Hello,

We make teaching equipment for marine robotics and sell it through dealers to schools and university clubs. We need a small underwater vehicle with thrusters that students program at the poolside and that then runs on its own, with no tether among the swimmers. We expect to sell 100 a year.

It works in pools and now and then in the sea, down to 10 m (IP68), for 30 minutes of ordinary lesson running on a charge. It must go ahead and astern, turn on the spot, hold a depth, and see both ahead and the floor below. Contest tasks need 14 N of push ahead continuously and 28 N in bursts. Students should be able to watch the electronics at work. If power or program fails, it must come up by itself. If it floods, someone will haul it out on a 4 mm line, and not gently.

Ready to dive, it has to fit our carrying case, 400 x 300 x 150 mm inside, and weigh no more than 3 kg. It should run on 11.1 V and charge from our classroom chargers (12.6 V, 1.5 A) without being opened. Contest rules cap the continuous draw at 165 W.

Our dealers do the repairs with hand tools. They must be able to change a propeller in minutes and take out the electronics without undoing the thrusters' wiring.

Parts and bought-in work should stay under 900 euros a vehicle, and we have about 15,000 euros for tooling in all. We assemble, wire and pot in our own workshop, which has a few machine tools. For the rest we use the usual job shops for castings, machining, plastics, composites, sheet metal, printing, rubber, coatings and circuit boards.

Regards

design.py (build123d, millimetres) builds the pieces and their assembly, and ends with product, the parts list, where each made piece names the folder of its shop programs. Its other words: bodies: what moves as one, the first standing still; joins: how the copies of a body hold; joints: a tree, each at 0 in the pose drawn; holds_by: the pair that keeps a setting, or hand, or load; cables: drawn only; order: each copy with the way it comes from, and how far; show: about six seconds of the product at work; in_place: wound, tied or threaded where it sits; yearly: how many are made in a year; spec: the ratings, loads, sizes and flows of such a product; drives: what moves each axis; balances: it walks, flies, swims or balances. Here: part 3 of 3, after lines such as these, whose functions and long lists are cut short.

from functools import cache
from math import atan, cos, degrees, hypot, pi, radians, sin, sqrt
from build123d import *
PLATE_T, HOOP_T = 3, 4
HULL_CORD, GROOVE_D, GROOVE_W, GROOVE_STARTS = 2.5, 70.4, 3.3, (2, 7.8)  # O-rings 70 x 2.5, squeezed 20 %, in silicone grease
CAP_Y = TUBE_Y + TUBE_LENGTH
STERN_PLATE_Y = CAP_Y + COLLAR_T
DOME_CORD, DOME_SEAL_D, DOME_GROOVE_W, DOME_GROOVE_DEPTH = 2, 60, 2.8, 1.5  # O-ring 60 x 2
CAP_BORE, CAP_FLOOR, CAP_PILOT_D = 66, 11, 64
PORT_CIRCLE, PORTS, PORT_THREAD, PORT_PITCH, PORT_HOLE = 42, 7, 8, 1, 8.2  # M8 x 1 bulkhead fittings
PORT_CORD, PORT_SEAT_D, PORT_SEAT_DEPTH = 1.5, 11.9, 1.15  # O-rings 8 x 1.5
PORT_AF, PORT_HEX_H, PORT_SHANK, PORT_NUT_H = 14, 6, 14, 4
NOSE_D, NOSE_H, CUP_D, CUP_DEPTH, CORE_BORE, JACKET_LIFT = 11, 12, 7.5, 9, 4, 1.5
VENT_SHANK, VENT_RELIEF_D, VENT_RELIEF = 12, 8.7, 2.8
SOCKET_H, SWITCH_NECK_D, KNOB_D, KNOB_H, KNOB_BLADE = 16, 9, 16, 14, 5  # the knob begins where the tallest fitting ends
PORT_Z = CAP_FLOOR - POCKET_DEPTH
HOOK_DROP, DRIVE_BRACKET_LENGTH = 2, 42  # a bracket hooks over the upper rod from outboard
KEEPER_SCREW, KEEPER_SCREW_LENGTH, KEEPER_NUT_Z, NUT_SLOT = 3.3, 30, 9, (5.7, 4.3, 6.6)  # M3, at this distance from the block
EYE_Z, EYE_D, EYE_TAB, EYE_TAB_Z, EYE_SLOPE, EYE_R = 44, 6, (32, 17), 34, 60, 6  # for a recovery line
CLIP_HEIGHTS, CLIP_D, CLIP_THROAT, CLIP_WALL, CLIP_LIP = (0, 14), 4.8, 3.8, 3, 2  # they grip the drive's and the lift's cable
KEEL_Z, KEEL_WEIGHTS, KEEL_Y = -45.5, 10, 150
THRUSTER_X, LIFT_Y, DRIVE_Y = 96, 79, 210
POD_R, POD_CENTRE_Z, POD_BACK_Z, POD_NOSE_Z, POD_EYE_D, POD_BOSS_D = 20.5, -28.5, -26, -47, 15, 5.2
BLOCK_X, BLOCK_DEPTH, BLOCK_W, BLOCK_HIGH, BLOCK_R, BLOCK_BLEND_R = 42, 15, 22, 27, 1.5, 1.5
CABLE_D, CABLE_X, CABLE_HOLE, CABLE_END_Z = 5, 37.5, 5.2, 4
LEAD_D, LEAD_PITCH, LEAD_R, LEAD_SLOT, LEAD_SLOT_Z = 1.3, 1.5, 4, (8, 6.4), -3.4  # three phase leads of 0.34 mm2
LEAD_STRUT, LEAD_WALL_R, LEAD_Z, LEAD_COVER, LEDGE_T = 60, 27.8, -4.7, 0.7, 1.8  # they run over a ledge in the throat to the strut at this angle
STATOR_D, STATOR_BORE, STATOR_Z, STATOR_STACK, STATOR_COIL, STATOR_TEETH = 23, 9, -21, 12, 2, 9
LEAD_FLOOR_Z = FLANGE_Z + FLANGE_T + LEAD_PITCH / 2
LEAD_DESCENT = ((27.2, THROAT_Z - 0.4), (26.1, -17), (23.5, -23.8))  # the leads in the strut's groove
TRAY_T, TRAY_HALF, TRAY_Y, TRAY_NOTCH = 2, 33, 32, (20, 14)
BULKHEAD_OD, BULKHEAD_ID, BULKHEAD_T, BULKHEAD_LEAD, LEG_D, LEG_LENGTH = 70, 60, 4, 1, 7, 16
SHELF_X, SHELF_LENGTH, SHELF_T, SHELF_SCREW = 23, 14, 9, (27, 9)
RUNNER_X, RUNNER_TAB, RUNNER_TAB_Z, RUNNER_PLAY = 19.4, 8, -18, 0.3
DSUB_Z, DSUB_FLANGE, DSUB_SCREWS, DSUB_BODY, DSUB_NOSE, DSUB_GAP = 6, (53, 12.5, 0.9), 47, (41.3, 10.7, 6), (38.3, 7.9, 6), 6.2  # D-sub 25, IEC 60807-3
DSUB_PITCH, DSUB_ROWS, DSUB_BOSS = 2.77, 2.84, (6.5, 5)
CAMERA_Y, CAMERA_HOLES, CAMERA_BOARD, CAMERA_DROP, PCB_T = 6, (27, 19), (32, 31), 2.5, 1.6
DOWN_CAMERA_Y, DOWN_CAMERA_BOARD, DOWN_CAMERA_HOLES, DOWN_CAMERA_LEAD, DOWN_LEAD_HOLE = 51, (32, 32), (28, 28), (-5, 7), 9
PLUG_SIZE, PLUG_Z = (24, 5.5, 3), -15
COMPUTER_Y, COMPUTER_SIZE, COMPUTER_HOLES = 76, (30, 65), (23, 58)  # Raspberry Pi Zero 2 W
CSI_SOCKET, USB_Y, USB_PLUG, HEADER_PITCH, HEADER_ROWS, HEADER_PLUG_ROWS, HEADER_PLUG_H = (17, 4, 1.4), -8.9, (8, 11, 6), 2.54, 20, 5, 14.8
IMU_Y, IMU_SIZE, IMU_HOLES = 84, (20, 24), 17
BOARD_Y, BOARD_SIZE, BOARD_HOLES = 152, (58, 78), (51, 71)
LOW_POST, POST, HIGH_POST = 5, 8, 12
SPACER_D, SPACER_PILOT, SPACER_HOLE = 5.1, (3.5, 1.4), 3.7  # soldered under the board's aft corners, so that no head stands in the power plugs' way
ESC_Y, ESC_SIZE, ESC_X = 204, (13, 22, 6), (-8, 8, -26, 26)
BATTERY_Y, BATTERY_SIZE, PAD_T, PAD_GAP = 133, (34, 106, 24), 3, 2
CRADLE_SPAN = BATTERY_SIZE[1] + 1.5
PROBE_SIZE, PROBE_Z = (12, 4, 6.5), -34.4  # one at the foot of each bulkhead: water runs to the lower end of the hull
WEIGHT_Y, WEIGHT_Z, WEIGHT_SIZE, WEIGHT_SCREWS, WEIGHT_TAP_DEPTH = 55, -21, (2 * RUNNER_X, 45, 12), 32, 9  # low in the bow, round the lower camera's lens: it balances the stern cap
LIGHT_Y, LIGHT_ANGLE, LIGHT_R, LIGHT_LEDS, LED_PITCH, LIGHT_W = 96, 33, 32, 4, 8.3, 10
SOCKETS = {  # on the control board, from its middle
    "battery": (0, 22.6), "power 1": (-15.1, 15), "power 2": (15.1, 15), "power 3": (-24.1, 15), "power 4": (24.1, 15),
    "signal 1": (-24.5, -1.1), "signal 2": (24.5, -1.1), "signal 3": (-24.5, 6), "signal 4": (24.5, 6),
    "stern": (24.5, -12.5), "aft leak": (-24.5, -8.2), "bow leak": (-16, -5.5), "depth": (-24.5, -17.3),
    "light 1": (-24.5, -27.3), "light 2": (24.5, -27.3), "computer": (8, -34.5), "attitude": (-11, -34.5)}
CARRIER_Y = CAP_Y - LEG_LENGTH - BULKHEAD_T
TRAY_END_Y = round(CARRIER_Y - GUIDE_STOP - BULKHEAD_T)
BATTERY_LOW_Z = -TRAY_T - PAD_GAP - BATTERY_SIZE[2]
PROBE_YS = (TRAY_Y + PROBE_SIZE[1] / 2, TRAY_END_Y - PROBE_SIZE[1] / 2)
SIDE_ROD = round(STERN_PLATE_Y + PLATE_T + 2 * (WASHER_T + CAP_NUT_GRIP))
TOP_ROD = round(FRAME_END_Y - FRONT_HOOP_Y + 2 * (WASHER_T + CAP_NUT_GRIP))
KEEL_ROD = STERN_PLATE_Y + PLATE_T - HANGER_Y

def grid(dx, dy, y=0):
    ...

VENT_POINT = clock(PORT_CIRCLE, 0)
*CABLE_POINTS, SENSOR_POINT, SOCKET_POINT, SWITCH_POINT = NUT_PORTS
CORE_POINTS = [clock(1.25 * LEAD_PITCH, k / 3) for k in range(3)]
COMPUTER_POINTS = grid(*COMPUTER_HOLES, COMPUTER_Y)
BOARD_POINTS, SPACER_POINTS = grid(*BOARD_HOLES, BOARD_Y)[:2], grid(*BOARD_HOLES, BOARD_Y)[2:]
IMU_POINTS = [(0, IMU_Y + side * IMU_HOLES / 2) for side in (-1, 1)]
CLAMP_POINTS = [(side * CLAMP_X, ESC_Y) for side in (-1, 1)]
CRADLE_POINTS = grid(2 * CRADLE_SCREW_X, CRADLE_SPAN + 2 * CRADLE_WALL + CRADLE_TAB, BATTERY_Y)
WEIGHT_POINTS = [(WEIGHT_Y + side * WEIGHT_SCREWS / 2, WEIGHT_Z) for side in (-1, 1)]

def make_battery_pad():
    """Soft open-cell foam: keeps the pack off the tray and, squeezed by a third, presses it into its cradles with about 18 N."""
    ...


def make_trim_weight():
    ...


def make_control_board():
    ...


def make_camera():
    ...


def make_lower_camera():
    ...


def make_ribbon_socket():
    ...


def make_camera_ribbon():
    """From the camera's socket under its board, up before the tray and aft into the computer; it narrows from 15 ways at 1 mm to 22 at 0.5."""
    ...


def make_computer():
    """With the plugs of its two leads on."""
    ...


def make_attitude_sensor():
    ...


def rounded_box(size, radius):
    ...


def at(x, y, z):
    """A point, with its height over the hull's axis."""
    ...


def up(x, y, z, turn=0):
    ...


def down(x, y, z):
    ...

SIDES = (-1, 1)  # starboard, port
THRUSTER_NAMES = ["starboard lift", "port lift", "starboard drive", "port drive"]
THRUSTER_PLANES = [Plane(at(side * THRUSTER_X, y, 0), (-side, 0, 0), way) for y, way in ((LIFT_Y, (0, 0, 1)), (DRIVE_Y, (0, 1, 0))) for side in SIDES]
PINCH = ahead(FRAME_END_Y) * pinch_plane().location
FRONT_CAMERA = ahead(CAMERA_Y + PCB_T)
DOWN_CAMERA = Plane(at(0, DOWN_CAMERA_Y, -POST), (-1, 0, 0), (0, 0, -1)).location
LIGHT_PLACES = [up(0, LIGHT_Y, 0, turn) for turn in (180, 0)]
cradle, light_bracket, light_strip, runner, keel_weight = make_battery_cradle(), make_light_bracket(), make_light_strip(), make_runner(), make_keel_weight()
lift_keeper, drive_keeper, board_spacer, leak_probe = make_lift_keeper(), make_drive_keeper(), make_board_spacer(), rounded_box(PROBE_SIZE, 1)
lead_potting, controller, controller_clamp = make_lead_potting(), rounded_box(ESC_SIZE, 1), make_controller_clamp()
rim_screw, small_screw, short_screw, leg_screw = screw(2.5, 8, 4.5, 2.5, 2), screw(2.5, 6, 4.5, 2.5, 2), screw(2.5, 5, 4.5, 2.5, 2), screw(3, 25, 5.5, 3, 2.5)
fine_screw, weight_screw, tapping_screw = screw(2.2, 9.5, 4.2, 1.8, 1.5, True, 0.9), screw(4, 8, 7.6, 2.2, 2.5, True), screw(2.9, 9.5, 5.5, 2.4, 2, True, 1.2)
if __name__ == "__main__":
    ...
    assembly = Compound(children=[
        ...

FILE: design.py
        FRONT_CAMERA * make_camera(),  # Camera-1
        DOWN_CAMERA * make_lower_camera(),  # Lower camera-1
        FRONT_CAMERA * Pos(0, PLUG_Z, PCB_T) * make_ribbon_socket(),  # Ribbon socket-1
        up(0, 0, 0) * make_camera_ribbon(),  # Camera ribbon-1
        up(0, COMPUTER_Y, HIGH_POST - TRAY_T) * make_computer(),  # Computer-1
        up(0, IMU_Y, LOW_POST - TRAY_T) * make_attitude_sensor(),  # Attitude sensor-1
        up(0, BOARD_Y, POST - TRAY_T) * make_control_board(),  # Control board-1
        *[up(x, y, POST - TRAY_T) * board_spacer for x, y in SPACER_POINTS],  # Board spacer
        *[up(x, ESC_Y, 0) * controller for x in ESC_X],  # Speed controller
        *[up(x, y, ESC_SIZE[2]) * controller_clamp for x, y in CLAMP_POINTS],  # Controller clamp
        down(0, BATTERY_Y, -TRAY_T) * make_battery_pad(),  # Battery pad-1
        up(0, BATTERY_Y, BATTERY_LOW_Z) * rounded_box(BATTERY_SIZE, 2),  # Battery-1
        *[up(0, BATTERY_Y + side * CRADLE_SPAN / 2, -TRAY_T, 90 - 90 * side) * cradle for side in SIDES],  # Battery cradle
        *[DOWN_CAMERA * Pos(*point, PCB_T) * short_screw for point in grid(*DOWN_CAMERA_HOLES)],  # Board screw
        *[up(x, y, length - TRAY_T + PCB_T) * short_screw for points, length in ((COMPUTER_POINTS, HIGH_POST), (IMU_POINTS, LOW_POST), (BOARD_POINTS, POST)) for x, y in points],  # Board screw
        *[up(x, y, POST) * small_screw for x, y in CLAMP_POINTS],  # Tray screw
        *[down(x, y, -LOW_POST - TRAY_T) * small_screw for x, y in CRADLE_POINTS],  # Tray screw
        *[down(x, y, -TRAY_T) * small_screw for x, y in SPACER_POINTS],  # Tray screw
        up(0, WEIGHT_Y, WEIGHT_Z) * make_trim_weight(),  # Trim weight-1
        *[Location(at(side * (RUNNER_X + PLATE_T), y, z), (0, side * 90, 0)) * weight_screw for side in SIDES for y, z in WEIGHT_POINTS],  # Weight screw
        *[place * light_bracket for place in LIGHT_PLACES],  # Light bracket
        *[place * Rot(0, 90 - LIGHT_ANGLE, 0) * Pos(0, 0, LIGHT_R) * light_strip for place in LIGHT_PLACES],  # Light strip
        down(SHELF_SCREW[0] + 0.5, BOARD_Y, -TRAY_T) * rounded_box((9, 36, 6), 2),  # Desiccant-1
        *[up(0, y, PROBE_Z) * leak_probe for y in PROBE_YS],  # Leak probe
    ])


# ---------------------------------------------------------------- the product

UP, DOWN, AFT, FORE, PORT, STARBOARD = (0, 0, 1), (0, 0, -1), (0, 1, 0), (0, -1, 0), (1, 0, 0), (-1, 0, 0)
PINCH_WAY = Plane(PINCH).z_dir


def made(name, material, finish, **more):
    return {name: {"folder": name.lower().replace(" ", "_"), "material": material, "finish": finish, **more}}


def unit(name, finish, grams, **more):
    return {"bought": name, "finish": finish, "grams": grams, **more}


def stainless(name):
    return {"bought": name, "material": "stainless steel 316", "finish": "stainless steel"}


def seal(name):
    return {"bought": name, "material": "rubber NBR", "finish": "black rubber"}


def thread(male, d, pitch, start, end):
    return {"male": male, "d": d, "pitch": pitch, "from": start, "to": end}


def copies(name, first, last):
    return [f"{name}-{k}" for k in range(first, last + 1)]


def put(what, way=None, travel=0):
    step = {"put": [what] if isinstance(what, str) else what}
    return {**step, "from": list(way), "travel": travel} if way else step


def group(name, *steps):
    return {"group": name, "steps": list(steps)}


def thruster_steps(k):
    n, plane = k + 1, THRUSTER_PLANES[k]
    out, back, inboard = plane.z_dir, -plane.z_dir, plane.x_dir
    return [
        group(f"stator {n}", put(f"Stator carrier-{n}"), put(f"Bush-{2 * n - 1}", out, 10), put(f"Bush-{2 * n}", back, 10), put(f"Stator-{n}", out, 25)),
        group(f"rotor {n}", put(f"Shaft-{n}"), put(f"Rotor hub-{n}", out, 35), put(f"Set screw-{n + 4}", inboard, 15), put(f"Magnet ring-{n}", back, 50)),
        group(f"bracket {n}", put(BRACKETS[k]), put(f"Keeper nut-{n}", -inboard, 10)),
        group(f"thruster {n}", put(f"Duct-{n}"), put(f"@stator {n}", out, 75), put(copies("Motor screw", 3 * n - 2, 3 * n), out, 70),
              *[{"put": [f"{place} potting-{n}"], "in_place": "poured"} for place in ("Block", "Lead")], put(f"@rotor {n}", out, 80),
              put(f"Collar-{n}", back, 12), put(f"Set screw-{n}", inboard, 45), put(PROPELLERS[k], out, 35), put(f"Propeller washer-{n}", out, 15),
              put(f"Propeller nut-{n}", out, 15), put(f"Outlet guard-{n}", out, 15), put(copies("Guard screw", 2 * n - 1, 2 * n), out, 20), put(f"@bracket {n}", inboard, 10), put(BRACKET_SCREWS[k], inboard, 22))]


def hook_on(k):
    n, outboard = k + 1, -THRUSTER_PLANES[k].x_dir
    return [{"put": [f"@thruster {n}"], "path": [[0, 0, HOOK_DROP], list(outboard * 45)]}, put(f"Keeper screw-{n}", DOWN, 35)]


def cable(d, colour, *stations):
    """Stations: x, y, height over the hull's axis, direction."""
    return {"d": d, "finish": f"{colour} rubber", "through": [["frame", at(x, y, z), list(way)] for x, y, z, way in stations]}


def flat_lead(colours, *stations):
    """Wires side by side at a socket's pitch, in the plane of their bends."""
    def wire(offset):
        for x, y, z, way in stations:
            side = Vector(PORT).cross(Vector(way)).normalized()
            yield (*(Vector(x, y, z) + side * offset), way)
    return [cable(WIRE_D, colour, *wire((k - (len(colours) - 1) / 2) * PIN_PITCH)) for k, colour in enumerate(colours)]


def port(point, y, core=(0, 0)):
    return (-point[0] - core[0], y, point[1] + core[1], FORE)


def contact(place, y):
    """Of the D-sub, in pitches from its middle: whole ones lie in the upper row, halves in the lower."""
    return (place * DSUB_PITCH, y, DSUB_Z + DSUB_ROWS * (0.5 if place % 1 == 0 else -0.5), FORE)


def over(name, aft, z, way=FORE):
    return (SOCKETS[name][0], BOARD_Y + SOCKETS[name][1] + aft, z, way)


def plugged(name, height=7):
    """The last two stations: straight down into a socket of the control board."""
    return [over(name, 0, BOARD_TOP + z, DOWN) for z in (height, 0)]


def s_bend(start, end):
    """Two equal arcs between two stations that both point forward."""
    aside, gap = Vector(end[0] - start[0], 0, end[2] - start[2]), start[1] - end[1]
    return [start, (*((Vector(start[:3]) + Vector(end[:3])) / 2), aside + Vector(0, (aside.length ** 2 - gap ** 2) / (2 * gap), 0)), end]


def side_plugged(name):
    """Over from the board's middle, and down into a socket at its edge."""
    x, y, z, _ = over(name, 5, 21.5)
    side = 1 if x > 0 else -1
    return [(x - side * 5.5, y, z, (side, -0.9, 0)), *plugged(name)]


def lift_cable(side, point, *arch):
    """From the block over the floats, through its clip on the stern plate and round into the penetrator on its own side."""
    x, z = side * BLOCK_CABLE_X, CLIP_HEIGHTS[1]
    across = Vector(-point[0] - x, 0, point[1] - z)
    return cable(CABLE_D, "black", (x, LIFT_Y, CABLE_END_Z, UP), (x, LIFT_Y, BLOCK_HIGH, UP), *arch, (x, STERN_PLATE_Y, z, AFT), (x, NOSE_Y, z, AFT),
                 (x + across.X / 2, NOSE_Y + across.length / 2, z + across.Z / 2, across), port(point, NOSE_Y), port(point, CUP_Y))


def drive_cable(side, point):
    x = side * BLOCK_CABLE_X
    return cable(CABLE_D, "black", (x, DRIVE_Y + CABLE_END_Z, 0, AFT), (x, DRIVE_Y + BLOCK_HIGH, 0, AFT), (x, STERN_PLATE_Y + PLATE_T, CLIP_HEIGHTS[0], AFT), (side * 58, 290, 3.7, (-side * 0.1, 1, 0.37)),
                 (side * 54, 305, 11.7, (-side * 0.53, 1, 0.77)), (side * 43.7, 313, 22, (-side, 0.14, 0.66)), (side * 28, 308.6, 27, (-side, -0.6, -0.06)), (side * 17.4, 297.7, 19.7, (-side * 0.37, -1, -0.92)),
                 port(point, NOSE_Y), port(point, CUP_Y))


def motor_lead(plane, k):
    """Lead -1, 0 or 1: from the cable's end in the block through the slot, along the throat's ledge, down the strut's groove and over the flange to the windings."""
    aside, x = k * LEAD_PITCH, CABLE_X - LEAD_R - LEAD_PITCH
    z, strut = LEAD_Z - aside, Plane.XY.rotated((0, 0, LEAD_STRUT))
    wall = [Plane.XY.rotated((0, 0, angle)) for angle in (6, LEAD_STRUT / 2 - 3, LEAD_STRUT - degrees((LEAD_R + LEAD_PITCH) / LEAD_WALL_R))]
    descent = zip((*LEAD_DESCENT, (POD_R - 2, LEAD_FLOOR_Z), (STATOR_D / 2 + 1, LEAD_FLOOR_Z), (8.4, STATOR_Z - STATOR_COIL)), ((-0.08, -1), (-0.26, -1), (-0.6, -1), (-1, 0), (-1, 0), (-0.3, 1)))
    stations = [((CABLE_X + aside, 0, CABLE_END_Z), Vector(DOWN)), ((CABLE_X + aside, -0.4, LEAD_Z + CABLE_X - x), Vector(0, -0.15, -1)), ((x, -1.4, z), Vector(-1, 0, 0)),
                *[(turn.from_local_coords((LEAD_WALL_R, 0, z)), turn.y_dir) for turn in wall],
                *[(strut.from_local_coords((r, -aside, height)), strut.x_dir * u + strut.z_dir * v) for (r, height), (u, v) in descent]]
    return {"d": LEAD_D, "finish": "black rubber", "through": [["frame", list(plane.from_local_coords(point)), list(plane.from_local_coords(way) - plane.origin)] for point, way in stations]}


def phase_leads(k):
    """The cable's three cores from the potting to the stern plug, and three wires from the tray's socket to their speed controller."""
    side, point, leads = SIDES[k % 2], CABLE_POINTS[k], []
    for colour, core in zip(("yellow", "blue", "green"), CORE_POINTS):
        step = -round(core[0])
        place = side * PHASE_CONTACTS[k // 2] + step
        leads += [cable(LEAD_D, colour, port(point, CUP_Y, core), *s_bend(port(point, INNER_Y, core), contact(place, PLUG_Y))),
                  cable(LEAD_D, colour, contact(place, SOCKET_Y), (ESC_X[k] + step * DSUB_PITCH - side * (k // 2), ESC_BACK, 4.2, (side * (k // 2), -1, 0)))]
    return leads


def fitting_leads(point, colours, places):
    """From a fitting of the stern cap to the stern plug."""
    return [cable(WIRE_D, colour, *s_bend(port(point, INNER_Y, (((len(places) - 1) / 2 - k) * 1.5, 0)), contact(place, PLUG_Y))) for k, (colour, place) in enumerate(zip(colours, places))]


def power_leads(k):
    x, side = SOCKETS[f"power {k + 1}"][0], SIDES[k % 2]
    pad = ESC_X[k] + (side * 2.5 if k < 2 else 0)
    return [cable(2, colour, (x + pole * POWER_PITCH / 2, POWER_Y, POWER_Z, AFT), (x + pole * POWER_PITCH / 2, ESC_FRONT - 8, POWER_Z, AFT), (pad + pole * 1.5, ESC_FRONT + 4.5, ESC_SIZE[2], (pad - x, 9, -10)))
            for colour, pole in (("red", 1), ("black", -1))]


def signal_leads(k):
    name, side = f"signal {k + 1}", SIDES[k % 2]
    way = [(side * 9, ESC_BACK - 3, ESC_SIZE[2], UP), (side * 13, 204, 16, (side * 0.5, -1, 0.4)), (side * 18.5, 178, 20.5, FORE), *side_plugged(name)] if k < 2 else [
        (side * 24.5, ESC_BACK - 3, ESC_SIZE[2], UP), (side * 24.5, 204, 16, (0, -1, 0.4)), over(name, 20, 20), over(name, 5, 20), *plugged(name)]
    return flat_lead(("white", "black")[::side], *way)


def battery_lead(colour, side):
    x, z, plug = 1.7 * side, BATTERY_LOW_Z + BATTERY_SIZE[2] / 2, side * BATTERY_PITCH / 2
    return cable(3.2, colour, (x, BATTERY_Y + BATTERY_SIZE[1] / 2, z, AFT), (x, 207, z, AFT), (x, 221, -2, UP), (x, 207, POWER_Z, FORE), (plug, ESC_FRONT, POWER_Z, FORE), (plug, BOARD_Y + SOCKETS["battery"][1] + 2, POWER_Z, FORE))


def computer_lead(k, colour, pin):
    """From a pin of the computer's header to way k of the board's socket."""
    x, start = SOCKETS["computer"][0] + (k - 3.5) * PIN_PITCH, COMPUTER_HOLES[0] / 2 + HEADER_PITCH * (0.5 - pin % 2)
    y = COMPUTER_Y + HEADER_PITCH * (HEADER_ROWS / 2 - (pin + 1) // 2 + 0.5)
    return cable(WIRE_D, colour, (start, y, COMPUTER_TOP, UP), (start + (x - start) / 5, y + 4.5, COMPUTER_TOP + 3.4 + 0.25 * pin, (x - start, 15, 0)),
                 (x, 110.5, COMPUTER_TOP + 1, (0, 1, -0.6)), *[(x, *station[1:]) for station in plugged("computer", 8)])


PROPELLERS = ["Right propeller-1", "Left propeller-1", "Right propeller-2", "Left propeller-2"]
BRACKETS = ["Lift bracket-1", "Lift bracket-2", "Drive bracket-1", "Drive bracket-2"]
KEEPERS = ["Lift keeper-1", "Lift keeper-2", "Drive keeper-1", "Drive keeper-2"]

BRACKET_SCREWS = [*[copies("Block screw", n, n + 1) + copies("Upstand screw", n, n + 1) for n in (1, 3)], *[copies("Block screw", n, n + 3) for n in (5, 9)]]
PORT_THREADS = [thread(True, PORT_THREAD, PORT_PITCH, [0, 0, -2], [0, 0, -PORT_SHANK])]
BLOCK_CABLE_X = THRUSTER_X - CABLE_X
CUP_Y, NOSE_Y, INNER_Y = CAP_Y + PORT_Z + NOSE_H - CUP_DEPTH + JACKET_LIFT, CAP_Y + PORT_Z + NOSE_H, CAP_Y + PORT_Z - PORT_SHANK
PLUG_Y, SOCKET_Y, PHASE_CONTACTS = CARRIER_Y + DSUB_BODY[2], TRAY_END_Y + BULKHEAD_T - DSUB_BODY[2], (4.5, 5)
ESC_FRONT, ESC_BACK = ESC_Y - ESC_SIZE[1] / 2, ESC_Y + ESC_SIZE[1] / 2
WIRE_D, PIN_PITCH, POWER_PITCH, BATTERY_PITCH = 1, 2, 3.96, 7.2
BOARD_TOP, COMPUTER_TOP = POST - TRAY_T + PCB_T, HIGH_POST - TRAY_T + PCB_T + HEADER_PLUG_H
POWER_Y, POWER_Z = BOARD_Y + SOCKETS["power 1"][1] + 2, BOARD_TOP + 4.4
SWITCH = "sealed rotary changeover switch M8 with detent and long neck, 24 V 1 A"
MOTOR = "frameless brushless motor 2312, epoxy-dipped stator and coated magnet ring, 600 rpm/V, 11.1 V 40 W"
ALUMINIUM, ACETAL, ANODISED, BLACK, FOAM = "aluminium 6061-T6", "acetal (POM)", "black anodised", "black plastic", "#e8b81a paint"

product = {
    "name": "Four-thruster teaching underwater vehicle",
    "yearly": 100,
    "pieces": {
        **made("Hull tube", "acrylic", "clear"),
        **made("Dome", "acrylic", "clear"),
        **made("Bow flange", ALUMINIUM, ANODISED),
        **made("Stern cap", ALUMINIUM, ANODISED, threads=[thread(False, PORT_THREAD, PORT_PITCH, [*VENT_POINT, CAP_FLOOR - VENT_RELIEF], [*VENT_POINT, 0])]),
        **made("Penetrator", ALUMINIUM, ANODISED, threads=PORT_THREADS),
        **made("Dome ring", ACETAL, BLACK),
        **made("Stern plate", ACETAL, BLACK),
        **made("Hoop", ACETAL, BLACK),
        **made("Clamp hoop", "PA12", BLACK),
        **made("Keel hanger", ACETAL, BLACK),
        **made("Keel weight", "stainless steel 316", "stainless steel"),
        **made("Keel pad", "rubber EPDM", "black rubber"),
        **made("Front sleeve", ACETAL, BLACK),
        **made("Middle sleeve", ACETAL, BLACK),
        **made("Top sleeve", ACETAL, BLACK),
        **made("Lift bracket", "PA12", BLACK),
        **made("Drive bracket", "PA12", BLACK),
        **made("Lift keeper", "PA12", BLACK),
        **made("Drive keeper", "PA12", BLACK),
        **made("Duct", "ASA", "glossy black plastic"),
        **made("Right propeller", "PA12", BLACK),
        **made("Left propeller", "PA12", BLACK),
        **made("Outlet guard", "PA12", BLACK),
        **made("Stator carrier", ALUMINIUM, ANODISED),
        **made("Rotor hub", ALUMINIUM, ANODISED),
        **made("Bush", ACETAL, BLACK),
        **made("Shaft", "stainless steel 316", "stainless steel"),
        **made("Collar", "phosphor bronze", "bronze"),
        **made("Front float", "foam", FOAM),
        **made("Arch float", "foam", "#b4b2b6 plastic"),
        **made("Main float", "foam", FOAM),
        **made("Cheek float", "foam", FOAM),
        **made("Side float", "foam", FOAM),
        **made("Tray", "aluminium 5052-H32", "aluminium"),
        **made("Controller clamp", "aluminium 5052-H32", "aluminium"),
        **made("Bow bulkhead", "PA12", BLACK),
        **made("Stern bulkhead", "PA12", BLACK),
        **made("Plug carrier", "PA12", BLACK),
        **made("Runner", ACETAL, BLACK),
        **made("Tray pad", "foam", "black rubber"),
        **made("Battery cradle", "PA12", BLACK),
        **made("Battery pad", "foam", "dark grey rubber"),
        **made("Light bracket", "PA12", BLACK),
        **made("Trim weight", "stainless steel 304", "stainless steel"),
        **made("Control board", "FR4", "green"),
        "Stator": unit(MOTOR, "black plastic", 30),
        "Magnet ring": unit(MOTOR, "black paint", 23),
        "Speed controller": unit("reversible brushless speed controller 12 V 20 A with stall cut-out and current limit, set to 6.5 A", "black plastic", 7),
        "Battery": unit("lithium polymer battery 3S 11.1 V 3000 mAh with 30 A protection board, balancer, thermistor and XT60 lead", "blue plastic", 215),
        "Computer": unit("Raspberry Pi Zero 2 W with header, Wi-Fi, 5 V 3 W", "#1c4a2c plastic", 16),
        "Camera": unit("camera module 5 MP with M12 wide-angle lens, CSI, 3.3 V 0.5 W", "black plastic", 11),
        "Lower camera": unit("USB camera module 32 x 32, 2 MP, with M12 wide-angle lens, 5 V 0.7 W", "black plastic", 12),
        "Ribbon socket": unit("FFC socket, 15 ways, 1 mm pitch", "white plastic", 0.5),
        "Camera ribbon": unit("camera ribbon for Pi Zero, 15 ways at 1 mm to 22 ways at 0.5 mm, 80 long", "#4f86e8 plastic", 0.6, flexible=True),
        "Stern plug": unit("D-sub 25 plug on floating bushes, turned crimp contacts 7.5 A", "zinc steel", 11),
        "Tray socket": unit("D-sub 25 socket on floating bushes, turned crimp contacts 7.5 A", "zinc steel", 12),
        "Attitude sensor": unit("nine-axis attitude sensor module, I2C, 3.3 V 0.05 W", "blue plastic", 3),
        "Light strip": unit("RGB LED strip WS2812B-V5, 4 LEDs, self-adhesive, 5 V 1 W", "#19e6a0 plastic", 1),
        "Leak probe": unit("leak sensor with sponge tip, self-adhesive, 3.3 V 0.01 W", "white plastic", 2),
        "Board spacer": unit("surface-mount spacer M2.5 x 6, tinned steel, with a 3.5 pilot", "zinc steel", 0.8, threads=[thread(False, 2.5, 0.45, [0, 0, TRAY_T - POST], [0, 0, SPACER_PILOT[1]])]),
        "Desiccant": unit("silica gel sachet 2 g, self-adhesive", "white plastic", 2),
        "Depth sensor": unit("depth sensor MS5837 in an M8 bulkhead body, I2C, 3.3 V 0.01 W", "stainless steel", 12, threads=PORT_THREADS),
        "Charging socket": unit("sealed bulkhead socket M8, 2 poles, 12.6 V 2 A, with cap", "stainless steel", 18, threads=PORT_THREADS),
        "Switch": unit(SWITCH, "stainless steel", 15, threads=PORT_THREADS),
        "Switch knob": unit(SWITCH, "red plastic", 2),
        "Relief valve": unit("pressure relief valve M8 x 1 for underwater housings, opens outward at 0.35 bar", ANODISED, 6, threads=[thread(True, PORT_THREAD, PORT_PITCH, [0, 0, -1], [0, 0, -VENT_SHANK])]),
        "Potting": unit("marine epoxy potting resin", BLACK, 0.5),
        "Block potting": unit("marine epoxy potting resin, thixotropic", BLACK, 4),
        "Lead potting": unit("marine epoxy potting resin, thixotropic", BLACK, 0.5),
        "Hull seal": seal(f"ORING {int(GROOVE_D)}x{HULL_CORD}"),
        "Dome seal": seal(f"ORING {DOME_SEAL_D}x{DOME_CORD}"),
        "Port seal": seal(f"ORING {PORT_THREAD}x{PORT_CORD}"),
        "Side rod": stainless(f"ROD M4x{SIDE_ROD}"),
        "Top rod": stainless(f"ROD M4x{TOP_ROD}"),
        "Cap nut": stainless("DIN1587 M4"),
        "Frame nut": stainless("ISO10511 M4"),
        "Keel rod": stainless(f"ROD M4x{KEEL_ROD}"),
        "Keel nut": stainless("ISO10511 M4"),
        "Thin nut": {**stainless("ISO4035 M4"), "finish": "blackened steel"},
        "Clamp screw": stainless("ISO4762 M3x20"),
        "Clamp nut": stainless("ISO10511 M3"),
        "Rod washer": stainless("ISO7089 M4"),
        "Port nut": stainless("ISO4035 M8x1"),
        "Propeller nut": stainless("ISO7040 M5"),
        "Propeller washer": stainless("ISO7089 M5"),
        "Rim screw": stainless("ISO4762 M2.5x8"),  # set in PTFE jointing compound, as is all stainless steel that meets aluminium in the wet
        "Motor screw": stainless("TAPPING 2.2x9.5"),
        "Guard screw": stainless("TAPPING 2.2x9.5"),
        "Camera screw": stainless("TAPPING 2.2x9.5"),
        "Tray screw": stainless("ISO4762 M2.5x6"),
        "Board screw": stainless("ISO4762 M2.5x5"),
        "Leg screw": stainless("ISO4762 M3x25"),
        "Plug screw": stainless("TAPPING 2.2x9.5"),
        "Keeper screw": stainless(f"ISO7380 M3x{KEEPER_SCREW_LENGTH}"),
        "Keeper nut": stainless("ISO10511 M3"),
        "Block screw": stainless("TAPPING 2.9x9.5"),
        "Upstand screw": stainless("TAPPING 2.9x13"),
        "Weight screw": stainless("ISO7380 M4x8"),
        "Set screw": stainless("ISO4026 M3x4"),  # with thread locker, as are the port nuts
        "Tapping screw": stainless("TAPPING 2.9x9.5"),
        "Low standoff": {"bought": f"STANDOFF M2.5x{LOW_POST}"},
        "Standoff": {"bought": f"STANDOFF M2.5x{POST}"},
        "High standoff": {"bought": f"STANDOFF M2.5x{HIGH_POST}"},
    },
    "bodies": {
        "frame": ["Hull tube-1"],
        **{f"{name} rotor": [PROPELLERS[k], f"Set screw-{k + 5}", *[f"{piece}-{k + 1}" for piece in ("Shaft", "Rotor hub", "Magnet ring", "Collar", "Set screw", "Propeller washer", "Propeller nut")]]
           for k, name in enumerate(THRUSTER_NAMES)},
        "knob": ["Switch knob-1"],
    },
    "joins": [
        *[[f"Bush-{k + 1}", f"Stator carrier-{k // 2 + 1}", "press"] for k in range(8)],
        *[[f"{a}-{n}", f"{b}-{n}", how] for n in range(1, 5) for a, b, how in (
            ("Stator", "Stator carrier", "glue"), ("Magnet ring", "Rotor hub", "glue"), ("Potting", "Penetrator", "glue"), ("Block potting", "Duct", "glue"), ("Lead potting", "Duct", "glue"))],
        ["Clamp hoop-1", "Hull tube-1", "clamp"], ["Keel pad-1", "Hull tube-1", "glue"],
        *[[name, "Tray-1", "press"] for name in copies("High standoff", 1, 4) + copies("Standoff", 1, 8) + copies("Low standoff", 1, 6)],  # self-clinching
        *[[name, "Tray-1", "glue"] for name in copies("Speed controller", 1, 4) + ["Battery pad-1", "Desiccant-1"]],  # double-sided tape
        *[[f"Board spacer-{n}", "Control board-1", "solder"] for n in (1, 2)],
        ["Leak probe-1", "Bow bulkhead-1", "glue"], ["Leak probe-2", "Stern bulkhead-1", "glue"], ["Tray pad-1", "Bow bulkhead-1", "glue"], ["Ribbon socket-1", "Camera-1", "solder"],
        *[[f"Light strip-{n}", f"Light bracket-{n}", "glue"] for n in (1, 2)],
        *[["Camera ribbon-1", socket, "press"] for socket in ("Ribbon socket-1", "Computer-1")],  # squeezed by the sockets' latches
        *[[f"{block} float-{k % 2 + 1}", f"{sleeve} sleeve-{k + 1}", "press"] for block, sleeve in (("Cheek", "Front"), ("Side", "Middle")) for k in range(4)],
    ],
    "joints": [
        *[{"name": name, "type": "hinge", "on": "frame", "moves": f"{name} rotor", "at": list(plane.origin), "axis": list(plane.z_dir)} for name, plane in zip(THRUSTER_NAMES, THRUSTER_PLANES)],
        {"name": "switch", "type": "hinge", "on": "frame", "moves": "knob", "at": at(0, CAP_Y + PORT_Z + SOCKET_H, 0), "axis": AFT, "range": [0, 90], "holds_by": ["Switch knob-1", "Switch-1"]},
    ],
    # Flooded motors, which the water cools; each pair turns opposite ways. Direct drive at 600 rpm/V, 0.016 N m an ampere: 3.5 A rated and 6.3 A peak in the windings; 4,700 rpm at the peak.
    # The lift pair acts 63 ahead of the centre of buoyancy, against a righting moment of 0.39 N m, so its common thrust also pitches the hull. The controller holds the pitch
    # within 25 degrees by the attitude sensor: at rest that is 3.5 N down and 1.8 N up. Under way the drives' bow-up moment works against it, and the depth is held
    # with 2 N at rated drive and 3.7 N at the peak, 6 degrees bow up. At full thrust the two only work against each other, to roll.
    "drives": [{"joint": name, "by": [f"Stator-{k + 1}", f"Magnet ring-{k + 1}"], "rated": 0.055, "peak": 0.1, "speed": 28200, "brake": False} for k, name in enumerate(THRUSTER_NAMES)],
    "balances": True,
    # Rails
    #   Battery, 11.1 V, 25 A: pack (30 A cut-out) > XT60 socket > 25 A fuse > switch transistor > 1 milliohm shunt.
    #   Charging, 12.6 V, 1.5 A: stern socket > 2 A fuse > blocking diode > pack; the outside pins are dead without the charger.
    #   Switched, 11.1 V: the four speed controllers (power 1 to 4, each behind a 7 A fuse; 2.4 A at rated thrust, 5.6 A at the peak) and the 5 V converter: 23 A with all at the peak.
    #   5 V, 2 A, from the converter: computer with both cameras, light strips.
    #   3.3 V, 0.1 A, from the regulator: microcontroller, current amplifier, attitude sensor, depth sensor, leak probes.
    # Loads and inputs
    #   Thruster 1 to 4: speed controller > tray socket > stern plug > penetrator > thruster cable > motor lead; commands on signal 1 to 4. No brakes or encoders.
    #   Stop: turned off, the stern switch ties the transistor's gate to its source, which cuts all drives; so does drawing the tray.
    #   Under water it runs its script alone. A leak, a low pack, too much current, the end of the mission's time or a silent computer stop the signals, and it floats up.
    #   Depth and attitude sensors: I2C to the computer through the control board. Lights: microcontroller pins.
    #   Leak probes, bow and aft: each has its socket, and either pulls the same microcontroller pin high.
    #   Cameras: the front one by ribbon, the lower one by USB.
    "cables": [
        lift_cable(-1, CABLE_POINTS[0], (-62, 88, 45, (-0.2, 0.75, 0.65)), (-67, 136, 58.5, (-0.1, 1, 0)), (-78, 206, 48.3, (-0.1, 1, -0.27)), (-72.5, 243, 30, (0.6, 1, -0.8))),
        lift_cable(1, CABLE_POINTS[1], (59, 88, 48, (0, 0.65, 0.75)), (61, 138, 62.5, (0.1, 1, -0.04)), (73.5, 206, 53, (0.14, 1, -0.23)), (71, 244, 32, (-0.55, 1, -1))),
        *[drive_cable(side, point) for side, point in zip(SIDES, CABLE_POINTS[2:])],
        *[motor_lead(plane, k) for plane in THRUSTER_PLANES for k in (-1, 0, 1)],
        *[lead for k in range(4) for lead in phase_leads(k) + power_leads(k) + signal_leads(k)],
        battery_lead("black", -1), battery_lead("red", 1),
        *fitting_leads(SENSOR_POINT, ("red", "green", "white", "black"), (-2.5, -1.5, -0.5, 0.5)),
        *fitting_leads(SOCKET_POINT, ("red", "black"), (1.5, 2.5)),
        *fitting_leads(SWITCH_POINT, ("red", "yellow", "black"), (-1, 0, 1)),
        cable(2, "red", contact(2, SOCKET_Y), (6.5, 218, 13.5, (0.15, -0.7, 1)), (10.5, 203, 22.5, (0.3, -1, 0.1)), (14, 175, 23, FORE), (15, 155, 22.5, (0.15, -1, 0)), *side_plugged("stern")),
        cable(2, "blue", contact(-1.5, SOCKET_Y), (-4.5, 219, 12, (-0.1, -0.45, 1)), (-8.5, 204, 23.5, (-0.35, -1, 0.15)), (-12.7, 175, 24.5, FORE), (-13.2, 152, 23.5, (-0.1, -1, -0.1)), *side_plugged("depth")),
        cable(1.6, "white", (-4.8, PROBE_YS[1], PROBE_Z + PROBE_SIZE[2], UP), (-5.6, 222.5, -17, (0, -0.7, 1)), (-5.2, 217.5, -6, (0.15, -0.2, 1)), (-3.3, 216.4, 4, (0, -0.1, 1)), (-6, 213.5, 13, (-0.4, -0.6, 1)),
              (-10.5, 201, 20, (-0.4, -1, 0.15)), (-14.9, 175, 21, FORE), (-15, 158, 21, FORE), *side_plugged("aft leak")),
        cable(1.6, "white", (0, TRAY_Y, -29, FORE), (0, 27.2, -24.2, UP), (-2, 28.5, -3.5, UP), (-6, 34.5, 2.5, (-0.8, 1, 0)), (-17, 50, 1.2, AFT), (-17.5, 103, 1.6, AFT),
              (-17.5, 110.5, 9, UP), (-17.5, 118, 17, AFT), over("bow leak", -6, 19, AFT), *plugged("bow leak", 6)),
        cable(2, "black", (DOWN_CAMERA_LEAD[0], DOWN_CAMERA_Y + DOWN_CAMERA_LEAD[1], -3.5, UP), (-12.5, 56.5, 3.5, (-1, -0.2, 0)), (-23, 55.5, 3.5, (-1, 0, 0)), (-30.5, 61.3, 8.2, (0, 1, 0.8)),
              (-COMPUTER_SIZE[0] / 2 - USB_PLUG[0], COMPUTER_Y + USB_Y, HIGH_POST - TRAY_T + PCB_T + 1.3, PORT)),
        *[wire for side, name in zip(SIDES, ("light 1", "light 2")) for wire in flat_lead(
            ("red", "green", "black")[::side], (side * 27.2, LIGHT_Y + LIGHT_LEDS * LED_PITCH / 2, 17.7, AFT), over(name, -6, 20.5, AFT), *plugged(name))],
        *[computer_lead(k, colour, pin) for k, (colour, pin) in enumerate((("black", 9), ("yellow", 5), ("blue", 3), ("red", 2), ("red", 4), ("black", 6), ("green", 8), ("white", 10)))],
        cable(1.6, "blue", (7.5, IMU_Y + 3.5, 6.3, AFT), (0, 104, 4.5, (-0.4, 1, 0)), (-1.5, 110.2, 11, (-0.1, 0, 1)), (-2.2, 110.6, 14.6, (-0.1, 0.1, 1)), (-6.6, 114, 20.2, (-0.8, 0.6, 0)), *plugged("attitude")),
    ],
    "order": [
        *[step for k in range(4) for step in thruster_steps(k)],
        group("bow", put("Bow flange-1"), put(["Hull seal-1", "Hull seal-2"], AFT, 20), put("Dome seal-1", FORE, 8), put("Dome-1", FORE, 8), put("Dome ring-1", FORE, 30), put(copies("Rim screw", 1, 8), FORE, 12)),
        group("battery", put("Battery-1"), put("Battery cradle-1", FORE, 15), put("Battery cradle-2", AFT, 15)),
        group("camera", put("Camera-1"), put("Ribbon socket-1", FORE, 20)),
        group("camera mount", put("Bow bulkhead-1"), put("Leak probe-1", AFT, 20), put("Tray pad-1", FORE, 25), put("@camera", FORE, 10), put(copies("Camera screw", 1, 4), FORE, 25)),
        group("socket mount", put("Stern bulkhead-1"), put("Leak probe-2", FORE, 20), put("Tray socket-1", AFT, 10), put(copies("Plug screw", 3, 4), AFT, 20)),
        group("skid", put("Trim weight-1"), put("Runner-1", STARBOARD, 10), put("Runner-2", PORT, 10), put(copies("Weight screw", 1, 2), STARBOARD, 12), put(copies("Weight screw", 3, 4), PORT, 12)),
        group("board", put("Control board-1"), put(copies("Board spacer", 1, 2), DOWN, 10)),
        group("tray", put("Tray-1"), put(copies("High standoff", 1, 4) + copies("Standoff", 1, 4) + copies("Low standoff", 1, 2), DOWN, 15), put(copies("Standoff", 5, 8) + copies("Low standoff", 3, 6), UP, 22),
              put(copies("Light bracket", 1, 2), UP, 20), put(copies("Tapping screw", 5, 8), DOWN, 20), put(copies("Light strip", 1, 2), UP, 15),
              put("Lower camera-1", DOWN, 20), put(copies("Board screw", 1, 4), DOWN, 25), put("Attitude sensor-1", UP, 25), put(copies("Board screw", 9, 10), UP, 25),
              put("Computer-1", UP, 20), put(copies("Board screw", 5, 8), UP, 25), put("@board", UP, 25), put(copies("Board screw", 11, 12), UP, 25), put(copies("Tray screw", 7, 8), DOWN, 25),
              put(copies("Speed controller", 1, 4), UP, 30), put(copies("Controller clamp", 1, 2), UP, 25), put(copies("Tray screw", 1, 2), UP, 25),
              put("Battery pad-1", DOWN, 30), put("@battery", DOWN, 30), put(copies("Tray screw", 3, 6), DOWN, 35), put("Desiccant-1", DOWN, 35), put("@skid", DOWN, 35),
              put("@camera mount", FORE, 20), put("@socket mount", AFT, 20), put(copies("Tapping screw", 1, 4), UP, 45), {"put": ["Camera ribbon-1"], "in_place": "threaded"}),
        *[group(f"penetrator {n}", put(f"Penetrator-{n}"), {"put": [f"Potting-{n}"], "in_place": "poured"}) for n in range(1, 5)],
        group("plug mount", put("Plug carrier-1"), put("Stern plug-1", FORE, 35), put(copies("Plug screw", 1, 2), FORE, 35)),
        # The stern is wired on the bench, with the thrusters lying beside it on their cables.
        group("stern", put("Stern cap-1"), put(["Hull seal-3", "Hull seal-4"], FORE, 20), put("Stern plate-1", AFT, 10), put(copies("Rim screw", 9, 14), AFT, 12), put(copies("Port seal", 1, 8), AFT, 8),
              put(["Depth sensor-1", "Charging socket-1"], AFT, 22), *[put(f"@penetrator {n}", AFT, 40) for n in range(1, 5)], put(["Switch-1", "Switch knob-1"], AFT, 35), put(copies("Port nut", 1, 7), FORE, 20),
              put("@plug mount", FORE, 20), put(copies("Leg screw", 1, 4), FORE, 50)),
        # To add a weight, the keel rod is drawn back out of its hanger.
        group("keel", put("Keel rod-1"), put("Keel nut-4", AFT, 100), put("Keel nut-1", AFT, 40), *[put(f"Keel weight-{n}", FORE, 150) for n in range(KEEL_WEIGHTS, 0, -1)], put("Keel nut-3", FORE, 100)),
        group("clamp", put("Clamp hoop-1"), put("Clamp nut-1", -PINCH_WAY, 8), put("Clamp screw-1", PINCH_WAY, 25), put("@keel", FORE, 35), put("Keel nut-2", AFT, 30),
              put("Top rod-1", FORE, 20), put("Rod washer-6", AFT, 10), put("Cap nut-6", AFT, 10)),
        *[group(f"rod {n}", put(f"Side rod-{n}"), put(f"Rod washer-{n + 10}", AFT, 30), put(f"Frame nut-{n}", AFT, 30), put(f"Thin nut-{n + 4}", AFT, 15)) for n in range(1, 5)],
        put("Hull tube-1"), put("Keel pad-1", DOWN, 20), put("@clamp", AFT, 210), *[put(f"@rod {n}", AFT, 280) for n in range(1, 5)], put(KEEPERS[2:], FORE, 250),
        put(["Top sleeve-1", *copies("Middle sleeve", 1, 4)], FORE, 250), put("Main float-1", FORE, 240), put("Arch float-1", FORE, 165), put(copies("Side float", 1, 2), FORE, 165), put("Front float-1", FORE, 140),
        put("Keel hanger-1", FORE, 105), put(KEEPERS[:2], FORE, 100), put("Hoop-1", FORE, 80), put("Rod washer-5", FORE, 75), put("Cap nut-5", FORE, 75), put(copies("Front sleeve", 1, 4), FORE, 75), put(copies("Cheek float", 1, 2), FORE, 75),
        # The thin nuts are set to back the stern plate, so that the cap nuts don't bend its ears.
        put("@stern", AFT, 65), put(copies("Rod washer", 7, 10), AFT, 35), put(copies("Cap nut", 7, 10), AFT, 35),
        # With its keeper's screw out, a thruster lifts off the rods; propeller, rotor and bushes are changed in place.
        *[step for k in range(4) for step in hook_on(k)], put(copies("Thin nut", 1, 4), FORE, 14),
        # Service is from the bow: valve out, four cap nuts off, the flange levered out at its slots, and the whole tray is drawn off the stern plug.
        put("@tray", FORE, 250), put("@bow", FORE, 45), put(copies("Rod washer", 1, 4), FORE, 25), put(copies("Cap nut", 1, 4), FORE, 25), put("Relief valve-1", AFT, 45),
    ],
    "show": [
        {"move": {"switch": 90}, "seconds": 0.5}, {"light": True, "seconds": 0.5},
        {"move": {"starboard lift": -1080, "port lift": 1080}, "seconds": 1.2, "steady": True},
        {"move": {"starboard lift": -1440, "port lift": 1440, "starboard drive": -1440, "port drive": 1440}, "seconds": 1.6, "steady": True},
        {"move": {"starboard lift": -1800, "port lift": 1800, "starboard drive": -2520, "port drive": 360}, "seconds": 1.2, "steady": True},
        {"move": {"starboard lift": -720, "port lift": 720}, "seconds": 1.2, "steady": True},
    ],
    "spec": {
        "size": [323, 258, 120],
        "grams": 2430,
        "volts": 11.1, "watts": 165, "ip": 68, "run_hours": 0.5,
        # The hull's load is the water's from outside, 10 m deep
        "loads": [{"in": "Hull tube-1", "bar": 1}, *[{"on": name, "newtons": 14, "way": list(-plane.z_dir)} for name, plane in zip(PROPELLERS, THRUSTER_PLANES)],
                  {"on": "Stern plate-1", "newtons": 65, "way": [0, 1, 0.4], "at": at(0, STERN_PLATE_Y + PLATE_T / 2, EYE_Z + EYE_D / 2)}],  # hauled out flooded, with a snatch of 2 g
    },
}
